We keep getting asked by steel fabricators for something between a hand welder and a full robot cell, so let's build our own nine-axis welding robot workstation: a six-axis arm, carried over the work by three straight axes. The work is flat welded frames, mostly under two metres square, never tacked up quite alike, so it has to find the seam itself and keep the wire within 0.5 mm of it. Figure on 40 stations a year. The arm has to be ours too, with 1.8 m of reach, 12 kg at the wrist and an ISO 9409-1-63-4-M6 face for the torches we buy.

The straight axes need at least 2.2 m along the work, 1.8 m across and 1.3 m up and down, and no end-to-end move may take over 20 s. Forklifts need the long side away from the machine and one end of the work kept open. The overhead crane passes at 5 m. Floors are plain 250 mm slabs, not quite level, and nobody will pour a foundation. Keep it under 5 t. Supply is 380 V three-phase, 44 kVA for everything, welding at 400 A and 60% duty included. There's spatter and grinding dust everywhere, and hoses hanging round the torch will snag. If a brake or gear in the lift fails, nothing may come down. The operator gets a separate console with a screen and a stop button. Servo cabinet and fencing are separate jobs.

Build cost should stay under €90,000. We have laser and plasma tables, press brakes, saws, welding, lathes, mid-size machining centres and a paint shop, and can buy castings, forgings, gears, mouldings, extrusions, printed parts, plating and circuit boards. We can't machine anything much over 1.5 m long, and sending it out is dear.

The designer's answer:

**What the numbers ask for**

The hard case is the arm at the far end of its crosswise travel, stretched out, with 12 kg on the flange. I estimate 0.47 t for cross slide, arm and payload, and 1.35 t for everything that lifts. These masses need weighing on the first station.

**One leg or two**

A two-legged gantry is stiffer, but its second rail would lie on the side that forklifts need. I use one column on a floor track, with a free-ended boom. The price is tipping. At full travel the slide and arm act 2.56 m beyond the front rail (4.6 kN x 2.56 m = 12 kN m). The boom adds about 9 and the stretched arm 1. Column and carriage give back only about 8. The rear rail therefore pulls up with (22 - 8) / 0.84 = 17 kN. Its three size 45 blocks, rated 77 kN each, hold that, and one M20 screw at each foot ties the track to a floor plate with four M20 anchors, set 170 deep. Two M16 screws level each of the six feet, and a shim then takes the weight.

**Lifting under a 5 m crane**

A vertical ram through a fixed boom would keep the lifted mass small. But with the arm's foot 2.2 m up at its lowest, 1.3 m of lift and 0.4 m of guided length, the retracted ram ends at 2.2 + 1.3 + 1.7 = 5.2 m. Lifting the whole boom keeps the highest cable at about 4.45 m.

**Boom and column**

The arm hangs 580 beside the boom's centre, so the boom twists as well as bends. A common rolled I-beam 400 deep has under a hundredth of the torsional constant of a closed box. The boom is a box 410 wide and 406 high in 9.5 mm S355 plate, deeper at its root. With I = 4.1 x 10⁸ mm⁴, the slide at the tip bends it 4,600 x 2,615³ / (3 x 206,000 x 4.1 x 10⁸) = 0.32 mm. Stress is only about 10 MPa, so stiffness sets the size.

The column is a 550 x 490 box in 12.7 mm plate, deeper below. Filling it with concrete would damp it, but its 1.0 m³ would add 2.4 t and break the 5 t limit. Thirteen M20 screws and two dowels hold the boom. The top five share 23 kN m / 0.55 m = 42 kN.

**Straight rails without a long mill**

Track, column and boom are all too long for our machines, and portal milling would eat into the cost target. Each of the six profile rails therefore lies between the shoulders of a 3 mm bed of filled epoxy, cast against a straight-edge that a laser has set. Only carriage, saddle and slide are milled after welding. Racks are clocked in from the rails, and each drive sits on a slotted plate whose push screw sets the backlash.

**Driving the three straight axes**

| Axis | Motor, reducer | Pinion radius, mm | Rated force | Speed |
|---|---|---|---|---|
| Along | 1.5 kW, 41:1 | 42 | 3.9 kN | 320 mm/s |
| Lift | 3 kW, 81:1 | 40 | 16.4 kN | 150 mm/s |
| Across | 1.5 kW, 41:1 | 30 | 5.5 kN | 150 mm/s |

The lift needs 1,354 kg x 9.81 = 13.3 kN all the time. Its motor gives 9.55 N m x 81 / 0.040 m x 0.85 = 16.4 kN; a 1.5 kW motor would give half and fail. On the cross axis, 81:1 would allow 116 mm/s and leave 1 s of the 20 for ramps; 41:1 leaves 5.

The lift pinion bends at every turn: 14.2 kN x 68 mm on a 58 mm shank is about 50 MPa before the notch effect. I use 42CrMo4 with a 6 mm fillet at the flange.

**If the lift drive fails**

The motor brake can't help if a gear or the pinion breaks. Two spring-applied clamps therefore grip the lift rails directly, 2 x 9 = 18 kN against 13.3 kN. Air holds them open, and their valve vents without current.

But they stand open while the lift moves. If a gear breaks on the way down, at 0.15 m/s, and they close 0.1 s later, the boom has dropped 0.06 m and falls at 1.13 m/s, and the spare 18 - 13.3 = 4.7 kN needs another 0.18 m to stop it. The saddle therefore needs a safety gear like a passenger lift's, tripped by overspeed without air, current or signal; its stopping distance and the shock on column and anchors have to be worked out and drop-tested.

**An arm that hangs**

Links of 760 and 1,060, with offsets of 170 and 200, put the wrist centre 170 + 760 + √(1,060² + 200²) = 2,009 from the waist axis. Base and turret are grey iron and the upper arm ductile iron. Elbow, forearm and wrist fork are A356, because iron there would weigh over two and a half times as much, where the shoulder has least to spare. At 40 a year, sand casting needs only patterns and core boxes. The shapes carry 1.5° of draft and 3 mm of machining stock.

- **J1:** stretched inertia is about 160 kg m², so the rated 980 N m gives 6 rad/s².
- **J2:** (55 x 0.38 + 34 x 0.76 + 14 x 1.3 + 4 x 1.84 + 12 x 2.22) x 9.81 = 970 N m, on estimated masses, against 1,170.
- **J3:** about 290 N m against 412.
- **J4:** 88.5 N m lets 12 kg sit 750 off the roll axis. The motor could turn it at 65.3 rpm, but the strain wave unit would then run at 65.3 x 80 = 5,230 rpm, above the usual limit of 4,800 in grease, so the control holds J4 to 360° a second.
- **J5:** 45.5 N m lets 12 kg sit 386 from the bend axis, or 286 ahead of the flange, a little less with the wrist's own weight.
- **J6:** 32 N m lets it sit 270 off the axis.

J1 to J3 use cycloidal reducers, whose bearings are also the joints. J4 to J6 use strain wave units, driven by belts.

**A wrist with a cable through it**

A torch cable 25 mm across runs through forearm, wrist and flange. J6 is reduced 51:1 on the axis of J5, ahead of its mitre gears. They then turn at 139 rpm instead of 7,100, in a closed grease room round the cable. In exchange, their backlash reaches the flange, so I buy lapped pairs.

**Eleven lines through the waist**

Six motor cables and five welding lines pass a sleeve of 62 mm bore. They fill 1,296 / 62² = 34% of it. They run together along a straight of 550, and I estimate at least 1.01 m between ties. J1 then twists them by at most 165 / 1.01 = 163° a metre, against the 180° that robot cables bear. That is close for an estimate, so the free length has to be measured on the first arm: it must be at least 165 / 180 = 0.92 m. In the lift and cross chains the welding lines lie singly. The thickest, the 14 mm current hose, bends at 114 / 14 = 8.1 diameters against 7.5 allowed.

**Welding set and dust**

For 400 A at 60% duty I buy a 500 A source, a water-cooled torch and a cooler. Source and cooler ride on the column, so the torch's current lead doesn't pass the travel chain. Spark-proof bellows cover all rails, and a pump oils the racks. A laser seam finder beside the torch scans the work from 350 to 700 mm before each weld. The torch tip is only about 305 mm from it, so it can't follow the seam while welding. Boom droop that is the same in both poses cancels out.

**Building and servicing it**

1. Anchor and level the track, cast the beds, and fit rails and carriage.
2. Bolt on the column, then saddle, safety gear and lift drive, and prove the brake.
3. Fit rails, rack and blocks to the boom, hoist it on, then add the cross slide and its drive.
4. Bolt the base, turret and first two drives under the slide, then add the links outward.
5. Thread the lines singly, then fit covers and set the joints at their mastering holes.

Gear rooms have nipples and drain plugs. Belt motors slide on slotted plates for tensioning.

**Check against the brief**

| Target | Verdict |
|---|---|
| 40 a year | the processes suit it: cut plate, sand castings, bought drives; our shop hours for each station have still to be worked out |
| Own arm, reach 1.8 m | met, 2.01 m |
| 12 kg | met within the levers above, on estimated masses |
| ISO flange | met: four M6 on a 63 mm circle, a 40 mm bore and a 6 mm pin hole |
| Travel 2.2 / 1.8 / 1.3 m | met, 2.5 / 2.2 / 1.5 m |
| 20 s a move | met, about 15 s across |
| Two open sides | met; floor cables lie at the other end and on the machine's side |
| Under the 5 m crane | met: the structure ends at 4.45 m. With the boom raised, an upper arm 55° above level would point the torch up to about 5.5 m, so the control ends J2 at 3° below level and a stop holds it at level: shoulder 3.21 + forearm 1.08 + wrist and torch 0.59 = 4.88 m, and 0.06 more if the stop's sleeve is squeezed flat |
| Plain 250 mm slab | anchors fit its depth, and screws and shims level the track; pull-out to be tested, also for the safety gear's catch: at 1 g it doubles the 22 kN m, and the rear rail pulls up with (44 - 8) / 0.84 = 43 kN |
| 5 t | to be weighed: I estimate 4.5 t, which leaves 0.5 t for the safety gear and for error |
| 380 V, 44 kVA | to be tested: 31 for the welder leaves 13, and all motors at full power need 14.5 kW, so I have the cabinet cap their sum |
| 400 A at 60% | to be tested for heat |
| Finds the seam, within 0.5 mm | finder fitted, but it can't see the seam shift with the weld's heat. That shift, the arm's errors and any difference in droop have to be added up and tested; above 0.5 mm, the station also needs tracking through the arc |
| Spatter and dust | rails covered, but the travel rack's teeth are open at the side and need a shield there, which isn't in the model yet; life to be tested |
| No snagging hoses | met for the torch cable, and for the 4 mm finder lead, which stays outside but passes through its bracket and runs under a folded sheet guard; wire conduit and welding lines loop freely at elbow and shoulder and can still catch, so their sweep has to be worked out for all poses, and guides added where they reach work or machine |
| Lift failure | missed until the safety gear has passed its drop test: the clamps can hold the load, but no sensor on the boom detects a broken gear, so I have the cabinet also vent them when the motor's load vanishes |
| Console | met, with a 17.3 inch touch screen and a latching stop button; it stands beyond the end where the floor cables lie. Waist, arm and torch reach 0.37 + 2.01 + 0.59 = 2.97 m that way from the track's middle, and the console begins at 3.82 m, so the fence fits between |
| €90,000 | not costed, so a priced parts list is due before release; resin beds, sand castings and shared motor and reducer sizes serve it |

Known weak spots: near J5 = +50° the torch cable bends very tightly. Before release that bend has to be worked out against the cable's least radius, and J5's limit drawn in to suit. With the boom low, running the cross axis out can drive the torch into the work, so I have the control check each path before it runs.

The model that follows doesn't yet show the safety gear, which holds up release of the station.

design.py (build123d, millimetres) builds the pieces and their assembly, and ends with product, the parts list, where each made piece names the folder of its shop programs. Its other words: bodies: what moves as one, the first standing still; joins: how the copies of a body hold; joints: a tree, each at 0 in the pose drawn; stops: copies that meet at the end of a range; couples: gears, screws, belts and cables; cables: drawn only; order: each copy with the way it comes from, and how far; show: about six seconds of the product at work; stands: false if it is held, hung or bolted down; mounted: what a wall, door or bench holds; beside: lies by the product; slings: cloth or cord fast to two bodies; yearly: how many are made in a year; spec: the ratings, loads, sizes and flows of such a product; drives: what moves each axis; tools: tool points with their payload. Part 1 of 7:

FILE: design.py
"""Nine-axis cantilever welding workstation: floor track, column, lifting boom, cross slide and an inverted six-axis arm."""

import functools
import math
from bisect import bisect
from collections import namedtuple
from itertools import accumulate

from build123d import *


# ---------------------------------------------------------------- Stock and standard parts
T2, T3, T5, T6, T10, T13, T16, T19, T25, T32, T38 = 1.9, 3.04, 4.76, 6.35, 9.53, 12.7, 15.88, 19.05, 25.4, 31.75, 38.1
PITCH = {3: 0.5, 4: 0.7, 5: 0.8, 6: 1, 8: 1.25, 10: 1.5, 12: 1.75, 16: 2, 20: 2.5}
TAP_DRILL = {3: 2.5, 4: 3.3, 5: 4.2, 6: 5, 8: 6.8, 10: 8.5, 12: 10.2, 16: 14, 20: 17.5}
CLEAR = {3: 3.4, 4: 4.5, 5: 5.5, 6: 6.6, 8: 9, 10: 11, 12: 13.5, 16: 17.5, 20: 22}
HEAD = {3: 5.5, 4: 7, 5: 8.5, 6: 10, 8: 13, 10: 16, 12: 18, 16: 24, 20: 30}  # ISO 4762
SOCKET = {3: 2.5, 4: 3, 5: 4, 6: 5, 8: 6, 10: 8, 12: 10, 16: 14, 20: 17}
Buffer = namedtuple("Buffer", "d height stud")
BUFFER, LIFT_BUFFER = Buffer(63, 50, 10), Buffer(80, 40, 12)
FIT, SLIP = 0.04, 0.1  # a turned and a milled spigot are this much under their bores
PRESS, ALLOY_PRESS = 0.01, 0.04  # of a dowel or bearing in steel, and of a bearing in aluminium, which still grips it at 70 C
PIN_PLAY = 0.02  # a dowel's other hole is reamed this much over
INDEX_D, INDEX_DEPTH = 4 + PIN_PLAY, 6  # a two-pin gauge enters the mastering holes on both sides of an arm joint at its zero
FACED, SKIM = 29, 1.5  # a flange as milled from T32, and the depth of a seat that is milled into a plate
LEAD_IN = 0.5
EDGE_BREAK = 0.4  # ground at 45 degrees on the long cut edges that a hand meets
SEAL_GRIP = 0.2  # a rubber-cased seal or cap is this much over its bore
NIPPLE, PLUG, PORT_THREAD, PORT_SEAT = 6, 8, 10, 18  # threads of the grease ports, their depth and their spot face
DRAFT, STOCK = 1.5, 3  # of the castings
BOARD_T, STANDOFF = 1.6, 15

Guide = namedtuple("Guide", "width height pitch screw sink top gap block_w body flange length steel along across block_screw")
GUIDE_45 = Guide(45, 38, 105, 12, 17, 60, 9.5, 120, 80, 18, 139, 97, 80, 100, 12)
GUIDE_35 = Guide(34, 29, 80, 8, 12, 48, 7.5, 100, 66, 18, 112, 80, 62, 82, 10)
STRIP_W, STRIP_T, RACK_STRIP_T = 70, 28, 14  # the seat under each rail, with its bed, and under each rack
BED, SHOULDER = 3, (10, 4)  # the resin under a rail, and along each side of it

Rack = namedtuple("Rack", "module side teeth screw holes pinion face")
X_RACK = Rack(3, 29, 280, 8, 11, 28, 27)
Z_RACK = Rack(4, 39, 140, 10, 14, 20, 36)
Y_RACK = Rack(3, 29, 256, 8, 10, 20, 20)
BACKLASH = 0.2
Mount = namedtuple("Mount", "side spread screw")  # the plate on which a rack drive slides into mesh
LARGE_MOUNT, SMALL_MOUNT, MESH_TRAVEL = Mount(250, 206, 16), Mount(196, 160, 10), 4
PUSH_BLOCK, PUSH_SCREWS, PUSH_GAP = (20, 50, 20), [(0, -16), (0, 16)], 5
FELT_TEETH, FELT_AXLE, Z_FELT, Y_FELT = 18, 10, 143, 110  # felt pinions oil the lift and the cross rack, this far from the drives

# A fold opens to twice its depth less 8, and closes to 2.5; the steelwork leaves room for that stack and both frames at the ends of each stroke.
Cover = namedtuple("Cover", "width height pleat folds spread")
X_COVER, Z_COVER, Y_COVER = Cover(150, 115, 25, 65, 40), Cover(544, 119, 30, 31, 270), Cover(400, 93, 25, 57, 200)
COVER_FRAME, COVER_CUFF, COVER_FIXING = 5, 1, 13  # the screws lie this far inside the cover's face at its fixed end, and outside it at its moving end

Servo = namedtuple("Servo", "frame pilot pcd screw flange length shaft reach")
SERVO_3000 = Servo(130, 110, 145, 8, 12, 230, 22, 55)
SERVO_1500 = Servo(100, 95, 115, 8, 12, 180, 19, 45)
SERVO_400 = Servo(60, 50, 70, 5, 7, 125, 14, 20)
SERVO_400_SHORT = Servo(60, 50, 70, 5, 7, 114, 14, 30)
SERVO_200 = Servo(60, 50, 70, 5, 7, 100, 14, 30)
SMALL_SOCKET, SMALL_SOCKET_AT = 16, 22  # the keyed one-cable socket of these three, and its place behind the flange

# A reducer's flange stands on z = 0; its body reaches 'back' below, and its output face lies at 'face'.
Reducer = namedtuple("Reducer", "od pilot back flange face pcd count screw out out_pcd out_count out_screw bore")
CYCLO_100C = Reducer(250, 210, 26, 22, 45, 230, 12, 10, 176, 140, 8, 12, 71)
CYCLO_125 = Reducer(204, 168, 30, 24, 50, 186, 12, 10, 140, 110, 12, 10, 42)
CYCLO_42 = Reducer(159, 130, 24, 20, 42, 145, 12, 6, 108, 84, 8, 8, 36)
WAVE_32 = Reducer(146, 118, 32, 10, 25, 132, 12, 5, 98, 74, 8, 5, 55)
WAVE_17 = Reducer(80, 62, 9, 8, 28, 71, 8, 3, 38, 27, 6, 5, 15)
ADAPTER_GRIP, ADAPTER_RIM, PINION_FLANGE, PINION_FILLET, PINION_LIFT = 28, 10, 9, 6, 2
MOTOR_BACK = {CYCLO_125: 60, CYCLO_42: 53}  # from a reducer's seat to its motor's face

# ---------------------------------------------------------------- Track
TRACK_L, GAUGE, BEAM_W = 3980, 840, 150
SOLE_L, SOLE_T, WEB_H, WEB_T, CROWN_T = 3540, 16, 200, 12, 20
SOLE_Z = T16 + T25 + T6  # floor plate, pad and shim
WEB_Z = SOLE_Z + SOLE_T
BEAM_TOP = WEB_Z + WEB_H + CROWN_T
FOOT_XS, RIB_SPREAD, CHEEK_X = (-1355, 0, 1355), 75, 1575
FLOOR_PLATE, FLOOR_PLATE_Y, FOOT_PAD, FOOT_BOLT_Y = (260, 380), 475, (120, 170), 45
ANCHORS = [(x, y) for x in (-95, 95) for y in (-155, 155)]  # four in each floor plate
JACKS, SHIM_W = [(-44, 45), (44, 45)], 66  # two set screws level the track at each foot, and a shim then takes its weight
TIE_XS, TIE_W, TIE_H, TIE_WALL, TUBE_CORNER = (-1420, 0, 1420), 200, 100, 8, 12
TIE_TOP = WEB_Z + TIE_H
X_RAIL_L, X_STROKE, X_AT = 3960, 2500, 290
POST_X, POST_Y, POST_W, POST_TOP, POST_NOSE, X_BUFFER_Z = 1450, 240, 60, 434, 15, 400  # the posts' tops trip the travel's limit sensors
POST_FOOT, POST_FOOT_T, POST_SCREWS = (196, 90), T19, (140, 62)
X_TRAY, TRAY_W, TRAY_H, TRAY_WALL = (-1400, 1730), 140, 50, 4
END_PLATE_Z = (-48, 122)
JUNCTION, JUNCTION_OUT, JUNCTION_SCREWS = (110, 280, 100), 120, [(-70, -160), (-70, 160)]

# ---------------------------------------------------------------- Carriage, measured from the middle of the deck
DECK_L, DECK_W = 1300, 1020
BEARER_L, BEARER_W, BEARER_H, BEARER_WALL, BEARER_PAD_W, BEARER_PAD_T = 1090, 80, 80, 8, 130, 20
X_BLOCK_TOP = BEAM_TOP + STRIP_T + GUIDE_45.top
DECK_Z = X_BLOCK_TOP + BEARER_PAD_T + BEARER_H
DECK_TOP = DECK_Z + T32
X_BLOCKS = (-460, -100, 460)
RIB_H, RIB_T, DECK_RIB_XS, POST_NOTCH = 35, 16, (-642, -305, 280), (116, 23)  # the ribs pass posts and buffers with a finger's room
CHAIN_NOTCH, END_RIB_L = (180, 137), 260  # the travel chain bends down through the deck at the end of the stroke
GUARD_L, GUARD_H, GUARD_LIP, GUARD_TOP = 1250, 140, 14, 456  # the guard is as long as the brake
GUARD_SCREWS, GUARD_SCREW_DROP = (-560, -190, 190, 560), 11
X_PINION = (420, 309)
X_SENSORS, X_SENSOR_WAY, X_LUG = [(-210, POST_Y), (210, POST_Y)], (-190, 150), (60, 104)
SEAT_AT, SEAT_D, SEAT_H, SEAT_TAB, SEAT_SCREWS = (405, -378), 470, 35, (60, 230, 20, 260), [(-90, -60), (140, 235), (205, 235)]
DUCT_X, DUCT_Y, DUCT_W, DUCT_H, CLEAT, CLEAT_XS = (-28, 650), -35, 152, (245, 74), 20, (100, 300)
PUMP_AT, PUMP_SCREWS = (150, 260), [(0, -62), (0, 62)]
SENSOR_SCREWS, LEAD_WAY = [(-13, 0), (13, 0)], 14
OIL_WAY, X_OIL = 4.5, (240, 348)  # the hole aims an oil pipe down at the travel rack's teeth
TIE_EARTH, DECK_EARTH, BOOM_EARTH, SLIDE_EARTH, CONSOLE_EARTH = (20, 150), (170, 130), (20, -245), (-400, -90), (215, 200)  # earth screws

# ---------------------------------------------------------------- Column, measured from the middle of its front face, at the floor
COLUMN_X, COLUMN_Y, COLUMN_W, COLUMN_TOP = -15, -212, 550, 4350
COLUMN_D, COLUMN_FOOT_D, KNEE = 490, 615, (1800, 2070)
COLUMN_Z, COLUMN_END = DECK_TOP - SKIM + FACED, COLUMN_TOP - T19
SIDE_SEAM, FRONT_SEAM = 2400, 1650  # the plates are butt-welded from lengths that the laser's table takes
DIAPHRAGM_ZS = (1500, 2120, 2800, 3480, 4150)
COLUMN_FOOT = (-335, 335, -62, 715)
COLUMN_BOLTS = [(x, y) for x in (-240, -80, 80, 240) for y in (-34, 665)] + [(x, y) for x in (-306, 306) for y in (40, 330, 450, 570)]
COLUMN_DOWELS, DOWEL = [(-306, 110), (306, 510)], 12
DOWEL_SLOT, DOWEL_SLOT_DEPTH = 2, 20  # the second dowel of column, boom and arm enters a slot that is this much longer than wide
GUSSET_XS, GUSSET = (-160, 160), (95, 220)
PORT_D, FRONT_PORT_Z, SIDE_PORT_Z, CHAIN_PORT_Z = 150, 1128, 640, 2700
REAR_PORT_Y, RISER_X = 400, 100
Z_RAIL_X, Z_RAIL_L, Z_RAIL_Z, Z_RANGE = 190, 2520, 3040, (-265, 1235)
Shelf = namedtuple("Shelf", "top width out drop t screw")
SILL, WELDER_SHELF, COOLER_SHELF = Shelf(1680, 550, 122, 135, T5, 8), Shelf(1000, 560, 360, 200, T5, 10), Shelf(805, 380, 480, 200, T5, 10)
APRON, APRON_SCREWS = [(-1, 1525), (-123, 1672), (-123, 1735)], [(-22, 1600), (-70, 1655)]  # the closed lower cover stacks behind its lip
CAP_FRONT, CAP_EYES, ROOF_SCREWS = 125, [(x, y) for x in (-200, 200) for y in (70, 420)], [(x, 22) for x in (-240, 0, 240)]
Z_TRAY, Z_TRAY_Y, Z_TRAY_W = (2790, 4160), 105, 180
WELDER, WELDER_OUT, WELDER_Y = (290, 500, 620), 195, 285
COOLER, COOLER_OUT, COOLER_Y = (440, 340, 590), 245, 242
CLEANER, CLEANER_X, CLEANER_Z, CLEANER_OUT, CLEANER_TILT = (170, 150, 290), -30, 900, 145, 35
CLEANER_SCREWS = [(x, z) for x in (-50, 50) for z in (45, 85)]

# ---------------------------------------------------------------- Saddle and boom, in the column's measure
SADDLE_W, SADDLE_T, SADDLE_Z, SADDLE_RIB = 544, 35, (2050, 3015), (16, 70)
SADDLE_BACK = STRIP_T + GUIDE_45.top - SKIM
SADDLE_FRONT = SADDLE_BACK + SADDLE_T
Z_BLOCKS, Z_CLAMP_Z, Z_PINION_Z, Z_LUG = (2120, 2530, 2945), 2370, 2225, (87, 2520)
COVER_CLEAT, COVER_CLEAT_SCREWS = (300, 20, 25), [(-90, 10), (90, 10)]
VALVE_AT, VALVE, VALVE_SCREWS, AIR_WAY_Z = (80, 2395), (66, 30, 35), [(-39, 0), (39, 0)], 2298
Stop = namedtuple("Stop", "width height block lug buffer axis cam")  # section of block and lug, their lengths; heights of the buffer's axis and of the limit cam
Z_STOP, Y_STOP = Stop(70, 78, 100, 80, LIFT_BUFFER, 42, 50), Stop(60, 68, 60, 50, BUFFER, 37, 40)
CAM, CAM_LEAD, BLOCK_SINK = (80, 25), 25, (20, 13)  # a cam trips its sensor this far before the buffer
HOOD_W, HOOD_D, HOOD_Z, HOOD_CORNER, HOOD_FLANGE, HOOD_SCREW_ZS = 490, 350, (1985, 2435), 35, 27, (2215, 2405)
VENT, VENT_PITCH, HOOD_SETBACK = (42, 9), (62, 24), 30  # the hood's foot passes in front of the apron
SKIRT_Z, SKIRT_SCREW_ZS, Z_SENSORS, Z_SENSOR_WAY = (2035, 3020), (2260, 2480, 2800), [(-103, 2470), (-103, 2620)], (-60, 2400)
BOOM_L, BOOM_W, BOOM_H, BOOM_Z, BOOM_LIP = 2990, 410, 406, 2477, 8
ROOT_RISE, ROOT_FLAT, ROOT_END = 88, 365, 515
ROOT_FLANGE_W, ROOT_FLANGE_Z = 530, (2445, SADDLE_Z[1])
ROOT_BOLTS = [(x, z) for x in (-236, 236) for z in (2530, 2620, 2780, 2860)] + [(x, 2993) for x in (-190, -95, 0, 95, 190)]
ROOT_DOWELS = [(-236, 2700), (236, 2700)]
ROOT_OPENING, ROOT_OPENING_AT, ROOT_PORT = (230, 170), 245, (255, 312)
YOKE_Y, YOKE_Z, YOKE_CORNER = -224, (2505, 2645), 110
BOOM_DIAPHRAGMS = (620, 1200, 1780, 2360)
YOKE_PORT, LIFT_LEAD, TOP_PORT = (-66, -18, 24, 170), (-150, -70), (-115, 1120)  # cable ways
BOOM_EYES = [(x, s) for x in (-160, 140) for s in (575, 2860)]
Y_RAIL_ZS, Y_RAIL_L, Y_RAIL_S, Y_RANGE = (78, 338), 2790, 1585, (-785, 1415)
Y_TRAY, Y_TRAY_X, Y_TRAY_ARMS = (1340, 2820), -268, (1410, 2060, 2710)
Y_COVER_GAP, Y_END_D, Y_ROOT_S, Y_ROOT_SCREWS = 9, 122, 40, [(-62, 140), (-62, 200)]

# ---------------------------------------------------------------- Cross slide; s runs along the boom from its root
SLIDE_S, SLIDE_W, SLIDE_D, SLIDE_H = 1200, 400, 500, 370
SLIDE_BACK = BOOM_W / 2 + STRIP_T + GUIDE_35.top - SKIM
SLIDE_DROP, SLIDE_ROOF, SLIDE_NOSE, SLIDE_PORT = 7, 250, 150, (200, 130)
Y_PINION_Z, Y_LUG_Z, Y_LUG_S, Y_BLOCK_S = 215, 250, 170, 140
ARM_OUT, BRIDGE_D, MAST, MAST_WALL, MAST_OUT = 300, 150, (60, 140), 4, 105
Y_SENSORS, Y_SENSOR_WAY = [(-50, 135), (50, 135)], 90

Chain = namedtuple("Chain", "width height radius fixed moving pitch")  # lengths of the fixed and the moving run
X_CHAIN, X_LOOP_X = Chain(125, 60, (DECK_TOP - TIE_TOP - TRAY_WALL) / 2, 1250, 530, 62), 1245
Z_CHAIN, Z_LOOP_Z = Chain(150, 44, 118, 600, 830, 62), 3440
Y_CHAIN, Y_LOOP_S = Chain(125, 44, 108, 500, 780, 62), 1890
X_SHELF = 4.5  # a shelf in the travel chain keeps the welder's lines from the servo cables and the bus
# Each line's diameter, its lane and layer in the travel chain, and its lanes in the lift and the cross chain
Run = namedtuple("Run", "d travel lift cross", defaults=(None, None))
X_SERVO_RUN, Z_SERVO_RUN, Y_SERVO_RUN, BUS_RUN = Run(12, (50, 15)), Run(14, (-50, 15), -64), Run(12, (-33, 15), -39, -50), Run(7, (35, 15), 60, 47)
TRUNK_RUNS = [Run(14, (lane + 8, 15), lane, lane - 11) for lane in (-24, -8, 8)]
AIR_RUN, EARTH_RUN = Run(8, (-52, -11), -51), Run(6, (-40, -11), 52, 39)
MAINS_RUN, RETURN_RUN, GAS_RUN, FINDER_RUN = Run(24, (-15, -11)), Run(22, (17, -11)), Run(10, (45, -11)), Run(6, (27, 15))
LIFT_OIL_RUN, CROSS_OIL_RUN = Run(4, None, 70.5), Run(4, None, 66, 54)
TORCH_CABLE, WRIST_CABLE = 25, 10
# The five welding lines lie singly in a bay of the lift and the cross chain, between two dividers and on both sides of a shelf
Bay = namedtuple("Bay", "width shelf lift cross")
WELDING_BAY = Bay(30, -2.2, 32, 20)
WeldingLine = namedtuple("WeldingLine", "d lane layer waist")  # its place across the bay, outward in the chain's bend, and round the axis of J1
CURRENT_HOSE, GAS_HOSE, WATER_HOSE = WeldingLine(14, -5.5, 6, (7, -1)), WeldingLine(GAS_RUN.d, 7.5, 4, (5, -14)), WeldingLine(8, -8, -7.5, (17, 6))
FEEDER_LEAD, FINDER_LEAD = WeldingLine(8, 1.5, -7.5, (17, -7)), WeldingLine(FINDER_RUN.d, 9.5, -6.5, (14, -14))
WELDING_BEND = 125  # their radius wherever there is room

# ---------------------------------------------------------------- Arm, upright: x forward, z away from its base
SHOULDER_X, SHOULDER_Z, UPPER_ARM, ELBOW_OFFSET, FOREARM, WRIST = 170, 500, 760, 200, 1060, 100
POSE = {"J1": 8, "J2": 41, "J3": -19, "J4": 0, "J5": -194, "J6": 0}  # in the controller's count; the wrist is straight at J5 = -90
LIMITS = {"J1": (-165, 165), "J2": (-87, 80), "J3": (-75, 145), "J4": (-190, 190), "J5": (-210, 50), "J6": (-220, 220)}
RATIOS = {"X": 41, "Z": 81, "Y": 41, "J1": 147, "J2": 145, "J3": 126, "J4": 80, "J5": 100, "J6": 51}  # of the reducers
# Rated and peak force (N) or torque (N m), within what the motor gives through its gearing and what reducer and rack bear; then the top speed.
RATINGS = {"X": (3900, 11900, 320), "Z": (16400, 20700, 150), "Y": (5500, 8500, 150), "J1": (980, 2450, 203), "J2": (1170, 3060, 203), "J3": (412, 1030, 214),
           "J4": (88.5, 260, 360), "J5": (45.5, 70, 276), "J6": (32, 44, 835)}
BASE_FOOT, BASE_FOOT_T, BASE_BOLT, BASE_D, BASE_H, BASE_WALL, BASE_DECK = 380, 28, 155, 356, 189, 16, 28
BASE_DOWELS = [(110, 172), (-110, -172)]
BASE_BOX, BASE_WINDOW, BASE_WINDOW_Z, BASE_PLATE = (250, 190, 150), (130, 76), 82, (176, 120)
J1_SEAT, J1_MOTOR_X, J1_MOTOR_Z, J1_GEARS, CABLE_BORE = 230, -100, 323, (160, 40), 50
TURRET_RIM, TURRET_D, TURRET_Z, TURRET_WALL = 390, 346, 193, 15
GEAR_ROOM, GEAR_BORE, MOTOR_PAD = 282, 46, (160, 160)
SLEEVE_D, SLEEVE_WALL, SLEEVE_Z, SLEEVE_SEAL, SLEEVE_SEAL_Z = 65, 1.5, 170, 80, 173
# All lines twist with J1 along one straight, from inside the cross slide to beyond the turret's deck; it leans clear of the cross motor
WAIST_SPAN, WAIST_LEAN = (-210, 340), 14
WAIST_PLACES = {"J1": (-8, 12), "J2": (7, 14), "J3": (-16, 1), "J4": (-5, -17), "J5": (-5, -5), "J6": (-14, -11)}  # of the motors' cables
# Harness and welding lines each bow over onto that straight, and leave it beside the axis, at a height and turned by an angle of their own
HARNESS_BOW, HARNESS_ASIDE, HARNESS_OUT, HARNESS_LAY = 70, -16, J1_MOTOR_Z + 75, -20
WELDING_BOW, WELDING_ASIDE, WELDING_OUT, WELDING_LAY = 130, 12, J1_MOTOR_Z + 100, -30
SHOULDER_LOOP = (-30, -110, 50)  # the welding lines' slack for J2 and J3 stands in a loop before the shoulder
FLOOR_PORT, WAIST_PORT_AT, RISER_PORT_AT = 70, (0, 9), (-138, -36)  # in the slide's floor; the harness rises from its socket through the second
J1_NIPPLE, J1_DRAIN, J1_VENT, J2_PORTS, J3_PORTS = (0, 78, 303), (130, 73, 358), (47, 0), 76, 58  # grease ports
STOP_SLEEVE, STOP_BOSS, STOP_FACE = (36, 24), 44, -86  # buffers end J1, J2 and J3 some 3 degrees beyond the controller's limits
J1_STOP_R, J1_LUG, J1_BLOCK, J1_BLOCK_SCREWS = 215, (165, 238, 187, 222), (60, 50, 35), [(-8, 0), (16, 0)]
J2_STOPS, J3_STOPS = (142, (222, 311)), (112, (37, 73))  # radius, and angles from x toward z; the second of J2 keeps the upper arm from rising above level, under the crane
STOP_WEB = (190, 272, 376, 430)  # ties that stop's boss to the turret
J2_SEAT, J2_HUB, J2_RIM, J2_MOTOR_SEAT = -40, 252, -76, 190
J3_SEAT, J3_HUB, J3_RIM = -38, 194, -68
ARM_MID, ARM_WALL, ARM_CORE_ZS, ARM_CORE_D, SPOT_FACE, RELIEF = -122, 10, (250, 530), 44, 18, 5
ArmHub = namedtuple("ArmHub", "z d inner outer pocket floor")
ARM_HUBS = (ArmHub(0, 232, -80, -160, 150, -125), ArmHub(UPPER_ARM, 172, -72, -150, 116, -122))
BARREL_X, BARREL_D, BARREL_BORE = (90, 300), 154, 112
J4_MOTOR_Y, J4_BELT_X, J4_TEETH, ROLL_PLATE_PCD = 115.4, 62, (72, 64), 134
ROLL_COVER_SCREWS, ROLL_COVER_H = [(-54, 0), (66, 59), (66, -59)], 26
TUBE_D, TUBE_BORE, TUBE_HEAD, LINER_D, LINER_WALL = 50, 44, 66, 42, 1
FLANGE_T, COLLAR_T = 16, 12
Collar = namedtuple("Collar", "x d pcd spigot neck screw bore")
REAR_COLLAR, FRONT_COLLAR = Collar(BARREL_X[1] + WAVE_32.face + FLANGE_T, 136, 121, 86, 108, 6, 78), Collar(620, 112, 100, 72, 89, 5, 66)
FORK_HALF, FORK_NOSE, FORK_WAIST, FORK_CROWN, FORK_BORE, SLOT_X, SLOT_HALF, FLOOR_Y, TORCH_WAY_Z = 74, 57, 48, 3, 62, 818, 44, 53, -31
SLOT_R, SLOT_WALL, HORN_R = 36, 7, 3  # the motors' room follows the slot's round end, and ends in two horns
WRIST_MOTOR_Z, MOTOR_WINDOW, PLUG_WINDOW, MOTOR_TAIL, MOTOR_EARS = 16, (68, 62), (68, 94), 58, [(-40, -14), (40, 14)]
J5_TEETH, J6_TEETH, J5_BELT, J6_BELT, BELT_Y, BELT_W = (32, 32), (32, 38), 669, 837, 73, 6  # the motors stand where belts of stock lengths put them
BELT_TRAVEL = 6  # a motor's plate slides in by half of this to take its belt, and out to tension it
COVER_HOLLOW, COVER_EDGE, COVER_SEAT, FORK_RIM = 10, 8, 4, 8
# The wrist, measured from its centre. J6 is reduced on the axis of J5, so that its mitre gears, in a closed grease room, and all round the torch cable turn slowly.
WRIST_HALF, WRIST_CORNER, WRIST_NOSE, EAR_IN, WRIST_THROAT = 42, 12, 66, 20, 17
GEAR_FLOOR, WHEEL_ROOM, PINION_ROOM, CAP_D, CAP_Y, BEND_SCREW_Y, WRIST_PORT_X = 22.5, 64, 65, 40, 25.2, 25.5, 36
Bearing = namedtuple("Bearing", "bore d width")
ROLL_BEARING, TRUNNION_BEARING, TWIST_BEARING = Bearing(TUBE_D, 65, 7), Bearing(80, 95, 7), Bearing(60, 76, 8)
TRUNNION_L, TWIST_BEARING_X, TWIST_END, TWIST_SEAL, TWIST_PCD, TWIST_INDEX = 13, 69, 87, (65, 75), 92, (20, 37)
CLAMP_GAP = 0.3  # housing and tool flange stand off wrist body and spindle, so that their screws clamp the twist bearing's rings
MITRE_MODULE, MITRE_TEETH, MITRE_TOE, MITRE_HUB, MITRE_BACK, PINION_SCREW_Y = 2, 30, 0.81, 60, 42, 31
SPINDLE_END, SPINDLE_PCD, GUIDE_D, GUIDE_BORE, GUIDE_X, GUIDE_GAP, RING_CORD = 80, 52, 42, 38, (WRIST_THROAT, 82), 0.6, 1.5
TOOL_D, TOOL_T, TOOL_PCD, TOOL_BORE, TOOL_PIN, TOOL_THREAD = 80, 12, 63, 40, 6, 7.5  # ISO 9409-1-63-4-M6
FINDER, FINDER_PATH = (95, 125, 45), [(25, 27), (85, 27), (120, 62), (225, 62)]
FINDER_PIN, FINDER_SLOT = 4, 2  # the first dowel places the bracket; the second clocks it, in a slot that is this much longer than wide
FINDER_WING, FINDER_WAY = 58, (56, -44)  # the bracket's wider side carries the guard of the finder's lead, which passes through it
LEAD_GUARD, LEAD_ROOF = [(36, -6), (80, -6), (112, 30), (112, 110), (36, 110)], (33, 35.2, 40)  # the guard's outline from the side; a point of its roof, and the slope that clears the fork at J5 = 50
TORCH_L, TORCH_BEND, TORCH_TIP = 400, 40, 110
SPOOL_AT, SPOOL_D, SPOOL_W, SPOOL_BORE = (-258, -224, 630), 270, 100, 52  # the spool hangs low enough to pass under the lift hood
SPOOL_LUG, SPOOL_SCREWS, WIRE_GUIDE = (-150, -40, 226, 290), [(x, z) for x in (-130, -60) for z in (243, 273)], (-373, 775)
FEEDER, FEEDER_X, FEEDER_Z = (190, 120, 135), -150, 135
# Rows of the flowing castings: place along the link, two limits across, two limits along the joint's axis, fullness, parting.
TURRET_ROWS = [(250, 30, 150, -100, 108, 2.4, 0), (320, 38, 188, -84, 100, 2.8, 0), (390, 50, 240, -68, 56, 3.2, 0), (450, 58, 274, -64, 22, 3.6, 0), (500, 60, 280, -62, 14, 4, 0)]
UPPER_ROWS = [(40, -98, 98, -156, -86, 3.6, ARM_MID), (150, -82, 82, -163, -85, 3.6, ARM_MID), (270, -66, 66, -166, -85, 3.6, ARM_MID), (500, -60, 60, -162, -85, 3.6, ARM_MID),
              (630, -62, 62, -154, -85, 3.6, ARM_MID), (730, -72, 72, -146, -86, 3.6, ARM_MID)]
NECK_ROWS = [(10, -30, 84, -56, 10, 3, 0), (60, 20, 150, -56, 12, 3, 0), (110, 92, 225, -56, 34, 3, 0), (150, 104, 272, -54, 48, 3, 0), (185, 108, 286, -52, 52, 3, 0)]
FOREARM_ROWS = [(346, -52, 52, -52, 52, 2, 0), (372, -51, 51, -51, 51, 2, 0), (430, -47, 47, -46, 46, 2.6, 0), (540, -43, 43, -42, 42, 2.6, 0), (590, -42, 42, -42, 42, 2, 0), (615, -42, 42, -42, 42, 2, 0)]
FORK_OUTLINE = [(630, FORK_NOSE), (820, FORK_NOSE), (880, FORK_WAIST), (970, FORK_WAIST), (1030, FORK_NOSE)]  # half of the cheek, from its root toward the nose
COVER_SCREWS = [(x, side * (z - FORK_RIM / 2)) for x, z in ((665, FORK_NOSE), (800, FORK_NOSE), (925, FORK_WAIST), (1050, FORK_NOSE)) for side in (-1, 1)]
DOME_X, DOME_D, DOME_OUT, DOME_PORT, NECK_PORT, NECK_PORT_Y, GUARD_PAD, GUARD_RISE = 170, 132, 142, (-100, 32), (160, 116), 44, (390, -169), 36
CONDUIT_LOOP = [(100, -140, 330), (-260, -110, 480), (-520, -60, 240), (-330, 0, 0)]

# ---------------------------------------------------------------- Console, measured from the middle of its front, at the floor
CONSOLE_AT, CONSOLE_W, CONSOLE_BASE, CONSOLE_Z = (4105, -3220, 0), 520, (566, 330), 39
CONSOLE_KNEE, CONSOLE_SLOPE, CONSOLE_FACE, CONSOLE_HEAD = 890, 52, 440, 85
CONSOLE_D, CONSOLE_NECK, CONSOLE_WAIST, CONSOLE_BOX = 245, 85, (510, 620), (712, 818)
DRAWER, DRAWER_Z, DRAWER_OUT, DRAWER_GRIP, KEYBOARD, KEYBOARD_Y = (440, 215, 41), 738, 135, (100, 22), (420, 110), 78
BALL_SLIDE, SLIDE_BAR, SLIDE_START, CASE_SCREW_YS, TRAY_SCREW_YS = (200, 35, 12.7), 6.5, 3, (25, 105, 185), (15, 185)
SCREEN, SCREEN_AT, BUTTON_XS, BUTTON_AT = (440, 280), 245, (-85, -5, 95), 55
ADAPTER_BOARD, BATTERY_BOARD, BATTERY_X, BATTERY_PLUG = (120, 80), (64, 44), 28, -26
GRIP, GRIP_AT, GRIP_Z, GRIP_LANES, GRIP_SCREWS = (76, 20, 43), (10, 284), 30, {16: -14, 12: 14}, [(-31, 0), (31, 0)]  # lanes by cable diameter
HOLDER_PEGS, CELL_PITCH = 16.95, 21.2  # holders for cells of size 2/3 A

# ---------------------------------------------------------------- Work
WORK_AT, WORK = (-1095, -2210, 0), (1580, 1600, 340)
FLOOR_WAY = [(4090, -2700), (4090, -2100), (3700, -1350), (2800, -930), (1900, -830), (1045, -780), (490, -720), (0, -740), (-210, -940), (-800, -1015), (-1620, -820), (-1900, -560)]
RETURN_WAY = [(-30, -1250), (-60, -900), (-800, -950), (-1640, -790), (-1950, -560)]

# ================================================================ Features
X, Y, Z = Vector(1, 0, 0), Vector(0, 1, 0), Vector(0, 0, 1)
CUT, SIDES = Mode.SUBTRACT, (-1, 1)
ALONG_Y = Plane((0, 0, 0), Z, Y)  # its x is the piece's z, its y the piece's x


def face_at(origin, normal=Z, x=None):
    """A plane through origin; unless given, its x is the piece's x, or y where the normal lies along x."""
    return Plane(origin, x if x is not None else Y if abs(Vector(normal).X) > 0.99 else X, normal)


def ring(pcd, count, start=None):
    start = 180 / count if start is None else start
    return [(pcd / 2 * math.cos(a), pcd / 2 * math.sin(a)) for a in (math.radians(start + 360 * k / count) for k in range(count))]


def corners(length, width, x=0, y=0):
    return [(x + i * length / 2, y + j * width / 2) for i in SIDES for j in SIDES]


def row(pitch, count, y=0):
    return [((k - (count - 1) / 2) * pitch, y) for k in range(count)]


def rect(x0, x1, y0, y1):
    return [(x0, y0), (x1, y0), (x1, y1), (x0, y1)]


def outline(points, r=0):
    """A face inside the points, with corners of radius r."""
    turn = sum(a[0] * b[1] - a[1] * b[0] for a, b in zip(points, [*points[1:], points[0]]))
    face = Face(Wire.make_polygon([(*p, 0) for p in (points if turn > 0 else points[::-1])]))
    return face.fillet_2d(r, face.vertices()) if r else face


def raised(face, z0, z1, on=Plane.XY, mode=Mode.ADD):
    extrude(on.offset(z0) * face, amount=z1 - z0, dir=on.z_dir, mode=mode)


def prism(points, z0, z1, on=Plane.XY, r=0, mode=Mode.ADD):
    raised(outline(points, r), z0, z1, on, mode)


def block(length, width, z0, z1, at=((0, 0),), on=Plane.XY, r=0, mode=Mode.ADD):
    faces = [on.offset(z0) * outline(rect(x - length / 2, x + length / 2, y - width / 2, y + width / 2), r) for x, y in at]
    extrude(faces, amount=z1 - z0, dir=on.z_dir, mode=mode)


def boss(d, z0, z1, at=((0, 0),), on=Plane.XY, mode=Mode.ADD):
    with Locations(*[on.location * Pos(x, y, (z0 + z1) / 2) for x, y in at]):
        Cylinder(d / 2, abs(z1 - z0), mode=mode)


def bore(d, z0, z1, at=((0, 0),), on=Plane.XY):
    boss(d, z0, z1, at, on, CUT)


def turned(profile, at=((0, 0),), on=Plane.XY, mode=Mode.ADD):
    """Revolves a profile of (diameter, z) about the plane's normal."""
    solid = Solid.revolve(Face(Wire.make_polygon([(d / 2, 0, z) for d, z in profile])), 360, Axis.Z)
    add([on.location * Pos(x, y) * solid for x, y in at], mode=mode)


def tapped(size, depth, at, on):
    """Blind threads below the plane, each with its deeper tap drill."""
    core, deep = TAP_DRILL[size], depth + 3 * PITCH[size]
    turned([(0, 0), (size, 0), (size, -depth), (core, -depth), (core, -deep), (0, -deep - 0.3 * core)], at, on, CUT)


def seat(d, depth, on, at=((0, 0),)):
    """A bore below the plane, with a lead-in."""
    turned([(0, 0), (d + 2 * LEAD_IN, 0), (d, -LEAD_IN), (d, -depth), (0, -depth)], at, on, CUT)


def reamed(d, depth, on, at=((0, 0),)):
    """Blind pin holes below the plane, which end in the drill's point."""
    turned([(0, 0), (d, 0), (d, -depth), (0, -depth - 0.3 * d)], at, on, CUT)


def index_holes(name):
    for origin, normal in INDEX_HOLES[name]:
        reamed(INDEX_D, INDEX_DEPTH + 2, face_at(origin, normal).offset(2))


def grease_port(size, wall, at, on):
    """A thread for a nipple or a plug, whose tap drill goes through the wall."""
    bore(size, -PORT_THREAD, 0, [at], on)
    bore(TAP_DRILL[size], -wall, 0, [at], on)


def slots(d, travel, z0, z1, at):
    """Holes that are drawn out along x."""
    extrude([Pos(x - travel / 2, y, z0) * two_wheels(d / 2, d / 2, travel) for x, y in at], amount=z1 - z0, dir=Z, mode=CUT)


def break_edges():
    """Breaks a flat plate's outline on both faces."""
    chamfer(edges().filter_by(Plane.XY), EDGE_BREAK)


def dressed_plate(points, t):
    prism(points, 0, t)
    break_edges()


def bend_radius(t):
    return math.ceil(t * (1 if t < 3 else 1.25 if t < 6 else 1.7))


def folded(path, t, z0, z1, on=Plane.XY):
    """Sheet folded along a path, with its thickness to the path's left."""
    points = [Vector(*p) for p in path]
    ways = [(b - a).normalized() for a, b in zip(points, points[1:])]
    lefts = [Z.cross(w) for w in ways]
    other = [p + (a + b) * (t / (1 + a.dot(b))) for p, a, b in zip(points, [lefts[0], *lefts], [*lefts, lefts[-1]])]
    face = outline([(p.X, p.Y) for p in points + other[::-1]])
    for k in range(1, len(points) - 1):
        inner, outer = (other[k], points[k]) if ways[k - 1].cross(ways[k]).Z > 0 else (points[k], other[k])
        for spot, r in ((inner, bend_radius(t)), (outer, bend_radius(t) + t)):
            face = face.fillet_2d(r, [face.vertices().sort_by_distance(spot)[0]])
    raised(face, z0, z1, on)


def gear_face(module, teeth):
    """Involute teeth of 20 degrees, the first on +x."""
    pitch, angle = module * teeth / 2, math.radians(20)
    base, tip, root = pitch * math.cos(angle), pitch + module, pitch - 1.25 * module
    involute = lambda a: math.tan(a) - a
    half = lambda r: (math.pi * module / 2 - BACKLASH) / (2 * pitch) + involute(angle) - involute(math.acos(min(base / r, 1)))
    spot = lambda r, a: Vector(r * math.cos(a), r * math.sin(a))
    radii, edges = [base + (tip - base) * (k / 5) ** 1.5 for k in range(6)], []
    for k in range(teeth):
        a, step = 2 * math.pi * k / teeth, 2 * math.pi / teeth
        for side in SIDES:
            foot = [spot(root + module * up, a + side * (half(base) + module * out / root)) for up, out in ((0, 0.38), (0.14, 0.14))]  # root fillet
            edges += [Edge.make_three_point_arc(*foot, spot(base, a + side * half(base))), Edge.make_spline([spot(r, a + side * half(r)) for r in radii])]
        edges += [Edge.make_three_point_arc(spot(tip, a - half(tip)), spot(tip, a), spot(tip, a + half(tip))),
                  Edge.make_three_point_arc(foot[0], spot(root, a + step / 2), spot(root, a + step - half(base) - 0.38 * module / root))]
    return Face(Wire(edges))


def two_wheels(r0, r1, apart):
    """The face that a band round two wheels encloses; the first is at the origin, the second on +x."""
    c = (r0 - r1) / apart
    s = math.sqrt(1 - c * c)
    a, b, e, f = (r0 * c, -r0 * s), (apart + r1 * c, -r1 * s), (apart + r1 * c, r1 * s), (r0 * c, r0 * s)
    return Face(Wire([Edge.make_line(a, b), Edge.make_three_point_arc(b, (apart + r1, 0), e), Edge.make_line(e, f), Edge.make_three_point_arc(f, (-r0, 0), a)]))


def dowel_slot(first, second):
    """The slot round the second dowel of a pair; it points at the first."""
    r = (DOWEL + PIN_PLAY) / 2
    return face_at(second, Z, Vector(second) - Vector(first)).location * Pos(-DOWEL_SLOT / 2, 0) * two_wheels(r, r, DOWEL_SLOT)


# ================================================================ The list of pieces
PIECES = {}
STEEL, SHEET, ALLOY = "structural steel S355", "steel DC01", "aluminium 6061-T6"
BLUE, ARM_BLUE, YELLOW, PALE, WHITE, BLACK = "#2f66c4 paint", "#3f55cf paint", "#e6d23c paint", "#cfd2d3 paint", "#e4e6e6 paint", "#1e1f22 paint"


def made(name, material, finish, **more):
    def enter(make):
        PIECES[name] = {"folder": make.__name__.removeprefix("make_"), "material": material, "finish": finish, **more}
        return make
    return enter


def bought(name, sold_as, material, finish, grams, **more):
    def enter(make):
        PIECES[name] = {"bought": sold_as, "material": material, "finish": finish, "grams": grams, **more}
        return make
    return enter


def threads(size, depth, at, on, male=False):
    """Threads of a bought unit, below the plane."""
    return [{"male": male, "d": size, "pitch": PITCH[size], "from": list(on.from_local_coords((x, y, 0))), "to": list(on.from_local_coords((x, y, -depth)))} for x, y in at]


# ================================================================ Standard parts and families of bought units
def hexagon(across):
    return ring(across / math.cos(math.pi / 6), 6, 0)


def make_screw(size, length):  # class 10.9, set with thread-locker
    with BuildPart() as screw:
        edge = size / 10
        turned([(0, -length), (size - 1, -length), (size, 0.5 - length), (size, 0), (HEAD[size], 0), (HEAD[size], size - edge), (HEAD[size] - 2 * edge, size), (0, size)])
        prism(hexagon(SOCKET[size]), 0.45 * size, size, mode=CUT)
    return screw.part


def make_set_screw(size, length):
    with BuildPart() as screw:
        turned([(0, -length), (size - 1.5, -length), (size, 0.75 - length), (size, 0), (0, 0)])
        prism(hexagon(size / 2), -size / 2, 0, mode=CUT)
    return screw.part


@bought("Eye bolt", "eye bolt DIN580 M16, 700 kg, steel C15E, zinc-plated", "steel", "zinc steel", 280, threads=threads(16, 27, [(0, 0)], Plane.XY, True))
def make_eye_bolt():
    with BuildPart() as bolt:
        turned([(0, -27), (16, -27), (16, 0), (35, 0), (35, 6), (22, 13), (0, 13)])
        with Locations(Pos(0, 0, 33) * Rot(90, 0, 90)):
            Torus(24.5, 7)
    return bolt.part


def make_dowel(d, length):
    with BuildPart() as pin:
        turned([(0, 0), (0.9 * d, 0), (d, 0.15 * d), (d, length - 0.15 * d), (0.9 * d, length), (0, length)])
    return pin.part


def buffer(size):
    with BuildPart() as pad:
        turned([(0, -14), (size.stud, -14), (size.stud, 0), (size.d, 0), (size.d, size.height - 6), (size.d - 12, size.height), (0, size.height)])
    return pad.part


@bought("Buffer", "rubber crane buffer 63 x 50 on a steel plate, stud M10, 200 J, 25 kN", "rubber", "#e6d23c rubber", 260, threads=threads(BUFFER.stud, 14, [(0, 0)], Plane.XY, True))
def make_buffer():
    return buffer(BUFFER)


@bought("Lift buffer", "cellular polyurethane crane buffer 80 x 40 on a steel plate, stud M12, 400 J, 31 kN", "TPU", "#e6d23c rubber", 300, threads=threads(LIFT_BUFFER.stud, 14, [(0, 0)], Plane.XY, True))
def make_lift_buffer():
    return buffer(LIFT_BUFFER)


def grease_fitting(head):
    with BuildPart() as fitting:
        turned([(0, -5.5), (NIPPLE, -5.5), (NIPPLE, 3), *head])
        prism(hexagon(7), 0, 3)
    return fitting.part


@bought("Grease nipple", "straight cone-head lubricating fitting, M6 x 1, 7 across flats", "steel", "zinc steel", 3, threads=threads(NIPPLE, 5.5, [(0, 0)], Plane.XY, True))
def make_grease_nipple():
    return grease_fitting([(4.5, 4.5), (4.5, 6), (6.5, 7.5), (4.5, 10.5), (0, 10.5)])


@bought("Relief fitting", "grease relief fitting M6, opens at 0.3 bar", "steel", "zinc steel", 3, threads=threads(NIPPLE, 5.5, [(0, 0)], Plane.XY, True))
def make_relief_fitting():
    return grease_fitting([(5, 3), (5, 7), (0, 7)])


@bought("Drain plug", "screw plug M8, hexagon socket 4, with a sealing ring under its collar", "steel", "zinc steel", 5, threads=threads(PLUG, 8, [(0, 0)], Plane.XY, True))
def make_drain_plug():
    with BuildPart() as plug:
        turned([(0, -8), (PLUG, -8), (PLUG, 0), (12, 0), (12, 3), (0, 3)])
        prism(hexagon(4), -1, 3, mode=CUT)
    return plug.part

@bought("Weld nut", "hexagon weld nut DIN929 M4", "steel", "bright steel", 1.1, threads=threads(4, 3.5, [(0, 0)], Plane.XY.offset(3.5)))
def make_weld_nut():
    with BuildPart() as nut:
        prism(hexagon(9), 0, 3.5)
        bore(4, 0, 3.5)
    return nut.part


@bought("Earth lug", "crimp ring terminal M6, 10 mm2, on a bare spot", "copper", "nickel", 4)
def make_earth_lug():
    with BuildPart() as lug:
        raised(two_wheels(6, 3, 12), 0, 1.2)
        boss(7.6, 11, 22, [(0, 4)], Plane.YZ)
        bore(CLEAR[6], 0, 1.2)
    return lug.part


@bought("Toothed washer", "toothed lock washer DIN 6798 A 6.4", "spring steel", "zinc steel", 0.4)
def make_toothed_washer():  # drawn pressed flat
    with BuildPart() as washer:
        turned(rect(6.4, 11, 0, 0.7))
    return washer.part


def grommet(hole, length):
    with BuildPart() as bush:
        turned([(hole - 3, -length), (hole - 1, -length), (hole + 0.4, 1.5 - length), (hole + 0.4, 0), (hole + 6, 0), (hole + 6, 2), (hole - 3, 2)])
    return bush.part


def rail_holes(guide, length):
    return row(guide.pitch, int((length - 30) // guide.pitch) + 1)


def rail_section(guide, play=0):
    w, n, h = guide.width / 2 + play, guide.width * 0.37 + play, guide.height
    half = [(w, 0), (w, h * 0.45), (n, h * 0.58), (n, h * 0.68), (w, h * 0.8), (w, h * 0.95 + play), (w - h * 0.05, h + play)]
    return half + [(-y, z) for y, z in half[::-1]]


def rail(guide, length):
    with BuildPart() as bar:
        prism(rail_section(guide), -length / 2, length / 2, Plane.YZ)
        with Locations(*[(x, y, guide.height) for x, y in rail_holes(guide, length)]):
            CounterBoreHole(CLEAR[guide.screw] / 2, HEAD[guide.screw] / 2 + 1, guide.sink)
    return bar.part


def guide_block(guide, hole, length=None):
    with BuildPart() as runner:
        block(guide.steel, guide.block_w, guide.top - guide.flange, guide.top)
        block(guide.steel, guide.body, guide.gap, guide.top)
        block(length or guide.length, guide.body - 2, guide.gap, guide.top - 3)  # end caps and scrapers
        prism(rail_section(guide, 0.06), -guide.length, guide.length, Plane.YZ, mode=CUT)
        bore(hole, 0, guide.top, corners(guide.along, guide.across))
    return runner.part


def rack_length(rack):
    return rack.teeth * math.pi * rack.module


def rack_holes(rack):
    return row(round(rack_length(rack) / rack.holes), rack.holes, -rack.side / 2)


def toothed_rack(rack):
    """Along x, with its pitch line on y = 0, its teeth toward +y and a gap at x = 0."""
    m, half, lean = rack.module, rack_length(rack) / 2, math.tan(math.radians(20))
    p = math.pi * m
    tooth = [(-p / 4 - 1.25 * m * lean, -1.25 * m), (-p / 4 + m * lean, m), (p / 4 - m * lean, m), (p / 4 + 1.25 * m * lean, -1.25 * m)]
    with BuildPart() as bar:
        prism([(-half, m - rack.side), (-half, -1.25 * m), *[(x + u, v) for x, _ in row(p, rack.teeth) for u, v in tooth], (half, -1.25 * m), (half, m - rack.side)], 0, rack.side)
        with Locations(*[(x, y, rack.side) for x, y in rack_holes(rack)]):
            CounterBoreHole(CLEAR[rack.screw] / 2, HEAD[rack.screw] / 2 + 1, rack.screw + 1)
    return bar.part


def rotor_profile(servo, gap=0):
    """Encoder disc, brake disc and magnet drum on their shaft; with a gap, the room that they turn in."""
    shaft, profile = servo.shaft + gap / 10, []
    for d, z0, z1 in ((0.4, 0.92, 0.9), (0.56, 0.73, 0.69), (0.52, 0.52, 0.16)):
        d, z0, z1 = d * servo.frame + gap, -z0 * servo.length - gap, gap - z1 * servo.length
        profile += [(shaft if profile else 0, z0), (d, z0), (d, z1), (shaft, z1)]
    return profile


def servo_case(servo):
    """Flange on z = 0; stator, brake and encoder cap lie below it."""
    f, flat, end = servo.frame / 2, servo.pcd / 2 - HEAD[servo.screw] / 2 - 1, -servo.length
    c = flat * math.sqrt(2) - f
    octagon = [(f, c), (c, f), (-c, f), (-f, c), (-f, -c), (-c, -f), (c, -f), (f, -c)]
    with BuildPart() as case:
        block(servo.frame, servo.frame, -servo.flange, 0, r=servo.frame / 14)
        prism(octagon, 0.58 * end, -servo.flange)  # stator
        boss(1.5 * f, 0.6 * end, 0.58 * end)
        prism(octagon, 0.78 * end, 0.6 * end)  # spring brake
        turned([(0, end), (1.4 * f, end), (1.6 * f, end + f / 8), (1.6 * f, 0.78 * end), (0, 0.78 * end)])  # encoder
        if servo.frame > 60:
            boss(26, 0, f + 22, [(0, 0.45 * end), (0, 0.9 * end)], Plane.XZ)  # power and encoder sockets
        else:
            boss(SMALL_SOCKET, 0, f + SMALL_SOCKET, [(0, -SMALL_SOCKET_AT)], Plane.XZ)
        turned([(0, 0), (servo.pilot - FIT, 0), (servo.pilot - FIT, 2.5), (servo.pilot - 1, 3), (0, 3)])
        turned(rotor_profile(servo, 1) + [(servo.shaft + 0.1, 3), (0, 3)], mode=CUT)
        bore(CLEAR[servo.screw], -servo.flange, 0, ring(servo.pcd, 4))
    return case.part


def servo_shaft(servo):
    """Large shafts have a key and a tapped end, small ones a flat."""
    with BuildPart() as shaft:
        turned([*rotor_profile(servo), (servo.shaft, servo.reach - 0.5), (servo.shaft - 1, servo.reach), (0, servo.reach)])
        if servo.frame > 60:
            block(5, 6, 14, servo.reach - 3, [(servo.shaft / 2, 0)])
            bore(6, servo.reach - 18, servo.reach)
        else:
            block(2, servo.shaft, 10, servo.reach, [(servo.shaft / 2, 0)], mode=CUT)
    return shaft.part


def shaft_thread(servo):
    return threads(6, 18, [(0, 0)], Plane.XY.offset(servo.reach))


def reducer_case(unit, sealed=False):
    with BuildPart() as case:
        p, top = unit.pilot - FIT, unit.face - {WAVE_17: 5, WAVE_32: 3}.get(unit, 11)
        turned([(unit.bore, -unit.back), (p - 2, -unit.back), (p, 1 - unit.back), (p, 0), (unit.od, 0), (unit.od, unit.flange), (p, unit.flange), (p, top - 1), (p - 2, top),
                (unit.out + 0.1, top), (unit.out + 0.1, 0), (unit.bore, 0)])
        if sealed:
            bore(unit.out + 14, top - 8, top)
        bore(CLEAR[unit.screw], 0, unit.flange, ring(unit.pcd, unit.count))
    return case.part


def reducer_output(unit):
    with BuildPart() as output:
        turned([(unit.bore, 0.1), (unit.out - FIT, 0.1), (unit.out - FIT, unit.face - 0.5), (unit.out - 1, unit.face), (unit.bore, unit.face)])
        bore(unit.out_screw, unit.face - 2.5 * unit.out_screw, unit.face, ring(unit.out_pcd, unit.out_count))
    return output.part


def output_threads(unit):
    return threads(unit.out_screw, 2.5 * unit.out_screw, ring(unit.out_pcd, unit.out_count), Plane.XY.offset(unit.face))


def input_gear(servo, d, length):
    """Keyed on the motor's shaft and held by a screw in its end; its teeth aren't drawn."""
    with BuildPart() as gear:
        boss(d, 8, length)
        bore(servo.shaft + 0.02, 8, servo.reach)
        block(5.4, 6.02, 8, servo.reach, [(servo.shaft / 2, 0)], mode=CUT)
        bore(CLEAR[6], servo.reach, length)
        bore(12, servo.reach + 4, length + 1)
    return gear.part


def centre_gear_blank(unit):
    """The hollow reducer's centre gear at its pitch circle, on a tube that the cables pass."""
    with BuildPart() as gear:
        turned([(SLEEVE_D + 2, -unit.back - 20), (J1_GEARS[0] - 0.5, -unit.back - 20), (J1_GEARS[0] - 0.5, -unit.back - 2), (unit.bore - 0.1, -unit.back - 2), (unit.bore - 0.1, unit.face - 2),
                (SLEEVE_D + 2, unit.face - 2)])
    return gear.part


def wave_input(unit, stub, inside):
    """The wave generator's shaft, with a flat on the stub that stands out behind."""
    d, stub_d, end = unit.bore - 0.1, unit.bore - 1, -unit.back - stub
    with BuildPart() as shaft:
        turned([(inside, end), (stub_d, end), (stub_d, -unit.back - 1), (d, -unit.back - 1), (d, unit.face - 2), (inside, unit.face - 2)])
        block(2, stub_d, end, -unit.back - 2, [(stub_d / 2, 0)], mode=CUT)
    return shaft.part


def lip_seal(d, outside):
    """Open toward -z."""
    wall = (outside - d) / 5
    with BuildPart() as seal:
        turned([(outside, 0), (outside, 8), (d + 2, 8), (d - FIT, 3), (d - FIT, 2), (d + wall, 2), (d + 2 * wall, 6), (outside - wall, 6), (outside - wall, 0)])
    return seal.part


def bearing_ring(bearing, outer):
    inside, outside, width = bearing
    split = inside + (outside - inside) / 3
    with BuildPart() as race:
        boss(outside if outer else split, 0, width)
        bore(split + 0.1 if outer else inside, 0, width)
    return race.part


def pulley_d(teeth):
    """Over the teeth of an HTD 3M pulley."""
    return teeth * 3 / math.pi - 0.76


def pulley(teeth, hole):
    d = pulley_d(teeth)
    with BuildPart() as wheel:
        boss(d, 0.8, BELT_W + 1.2)
        bore(1.8, 0.8, BELT_W + 1.2, ring(d - 0.6, teeth))
        boss(d + 4, 0, 0.8)
        boss(d + 4, BELT_W + 1.2, BELT_W + 2)
        bore(hole + 0.02, 0, BELT_W + 2)
        bore(4, 0, d / 2 + 1, [(0, BELT_W / 2 + 1)], Plane.YZ)
    return wheel.part


def pulley_thread(teeth, hole):
    return threads(4, (pulley_d(teeth) - hole) / 2, [(0, BELT_W / 2 + 1)], Plane.YZ.offset(pulley_d(teeth) / 2))


def belt(teeth, apart):
    r0, r1 = (pulley_d(n) / 2 + 0.02 for n in teeth)
    with BuildPart() as band:
        raised(two_wheels(r0 + 1.2, r1 + 1.2, apart), 1, BELT_W + 1)
        raised(two_wheels(r0, r1, apart), 1, BELT_W + 1, mode=CUT)
    return band.part


def fixed_holes(cover, lift=0):
    return row(cover.spread, 2, cover.height - COVER_FIXING + lift)


def moving_holes(cover, lift=0):
    return row(cover.spread, 2, cover.height + COVER_FIXING + lift)


def way_cover(name, cover, finish, grams, material="fabric", **more):
    sold_as = f"spark-proof way cover {cover.width} x {cover.height}, {cover.folds} folds {cover.pleat} deep, 2.5 each when closed, with steel end frames"
    return bought(name, sold_as, material, finish, grams, **more)


def cover_section(cover, inset, wall, legs=(0, 0), ear=0):
    w, h = cover.width / 2 - inset, cover.height - inset
    return [(-w, legs[0]), (-w, h + ear), (w, h + ear), (w, legs[1]), (w - wall, legs[1]), (w - wall, h - wall), (wall - w, h - wall), (wall - w, legs[0])]


def fixed_frame(name, cover, grams):
    return way_cover(name, cover, BLACK, grams, "steel", threads=threads(5, COVER_FRAME - COVER_CUFF, fixed_holes(cover), Plane.XY.offset(COVER_FRAME)))


def cover_frame(cover):
    """Lies in the first fold, and clamps the cuff to the fixed plate."""
    with BuildPart() as frame:
        prism(cover_section(cover, 0, COVER_FIXING + 7), COVER_CUFF, COVER_FRAME)
        bore(5, 0, COVER_FRAME, fixed_holes(cover))
    return frame.part


def bellows(cover, length, legs=(0, 0)):
    """A pleated channel along z, open toward -y, from its cuff to its moving frame, which has an ear."""
    step = (length - 2 * COVER_FRAME) / (2 * cover.folds)
    depth = math.sqrt(cover.pleat ** 2 - step ** 2)
    with BuildPart() as pleats:
        loft([Plane.XY.offset(COVER_FRAME + k * step) * outline(cover_section(cover, 1 + depth * (1 - k % 2), 1, legs)) for k in range(2 * cover.folds + 1)], ruled=True)
        prism(cover_section(cover, 1 + depth, 1, legs), 0, COVER_FRAME)
        prism(cover_section(cover, 0, cover.pleat + 2, legs), 0, COVER_CUFF)
        prism(cover_section(cover, 0, cover.pleat + 2, legs, COVER_FIXING + 8), length - COVER_FRAME, length)
        bore(CLEAR[5], 0, COVER_CUFF, fixed_holes(cover))
        bore(CLEAR[5], length - COVER_FRAME, length, moving_holes(cover))
    return pleats.part


def chain_holes(chain, run):
    return [(20 - run, side * (chain.width / 2 - 17)) for side in SIDES]


def cable_chain(chain, bay=None):
    """The loop bends about y at the origin; both runs point to -x, the fixed one below. The welding lines' bay lies at y = bay."""
    # The links are drawn as one thin-walled band
    r, h, w = chain.radius, chain.height / 2, chain.width / 2
    arc = math.pi * r

    def link(s):
        turn = min(max(s, 0), arc) / r
        return Rot(0, -math.degrees(turn), 0) * Pos(s - turn * r, 0, -r)

    links = [link(s) for s in range(70 - chain.fixed, int(arc) + chain.moving - 55, chain.pitch)]
    with BuildSketch() as band:
        with BuildLine():
            for radius in (r - h, r + h):
                Line((-chain.fixed, -radius), (0, -radius))
                ThreePointArc((0, -radius), (radius, 0), (0, radius))
                Line((0, radius), (-chain.moving, radius))
            Line((-chain.fixed, h - r), (-chain.fixed, -h - r))
            Line((-chain.moving, r - h), (-chain.moving, r + h))
        make_face()
    with BuildPart() as carrier:
        for y in (-w, w - 1.5):
            raised(band.face(), y, y + 1.5, Plane.XZ)
        with Locations(*[at * Pos(0, 0, side * (h - 3)) for at in links for side in SIDES]):
            Box(chain.pitch * 0.72, chain.width - 1, 1.5)  # cross bars
        if chain is X_CHAIN:
            with Locations(*[at * Pos(0, 0, X_SHELF) for at in links[::2]]):
                Box(chain.pitch / 4, chain.width - 1, 1.5)  # shelves
        else:
            with Locations(*[at * Pos(0, bay + side * WELDING_BAY.width / 2) for at in links[::2] for side in SIDES]):
                Box(chain.pitch / 4, 1.5, 2 * (h - 3))  # dividers
            with Locations(*[at * Pos(0, bay, -WELDING_BAY.shelf) for at in links[::2]]):
                Box(chain.pitch / 4, WELDING_BAY.width, 1.5)  # shelves
        with Locations(*[at * Pos(0, side * w, 0) * Rot(90, 0, 0) for at in links for side in SIDES]):
            Cylinder(8, 5, mode=CUT)  # pivots
        for run, z in ((chain.fixed, -r - h), (chain.moving, r + h - 4 if chain is Z_CHAIN else r - h)):  # end brackets
            block(40, chain.width - 1, z, z + 4, [(20 - run, 0)])
            bore(CLEAR[6], z, z + 4, chain_holes(chain, run))
    return carrier.part


# ================================================================ Track
TIE_L = GAUGE - WEB_T
X_RACK_Y = X_PINION[1] + X_RACK.module * X_RACK.pinion / 2


def hollow_section(length, width, height, wall, corner):
    """Along x, lying on z = 0."""
    block(width, height, -length / 2, length / 2, [(0, height / 2)], Plane.YZ, corner)
    block(width - 2 * wall, height - 2 * wall, -length / 2, length / 2, [(0, height / 2)], Plane.YZ, corner - wall, CUT)


def tray(span, width, holes):
    with BuildPart() as channel:
        prism(rect(*span, -width / 2, width / 2), 0, TRAY_H)
        prism(rect(*span, TRAY_WALL - width / 2, width / 2 - TRAY_WALL), TRAY_WALL, TRAY_H, mode=CUT)
        bore(CLEAR[6], 0, TRAY_WALL, holes)
    return channel.part


def rail_seat(guide, length, end_screws=False):
    with BuildPart() as strip:
        block(length + 20, STRIP_W, 0, STRIP_T - BED)
        bore(guide.screw, 0, STRIP_T, rail_holes(guide, length))
        for side in SIDES * end_screws:
            tapped(8, 16, [(0, 0)], face_at((side * (length / 2 + 10), 0, STRIP_T / 2), X * side))
    return strip.part
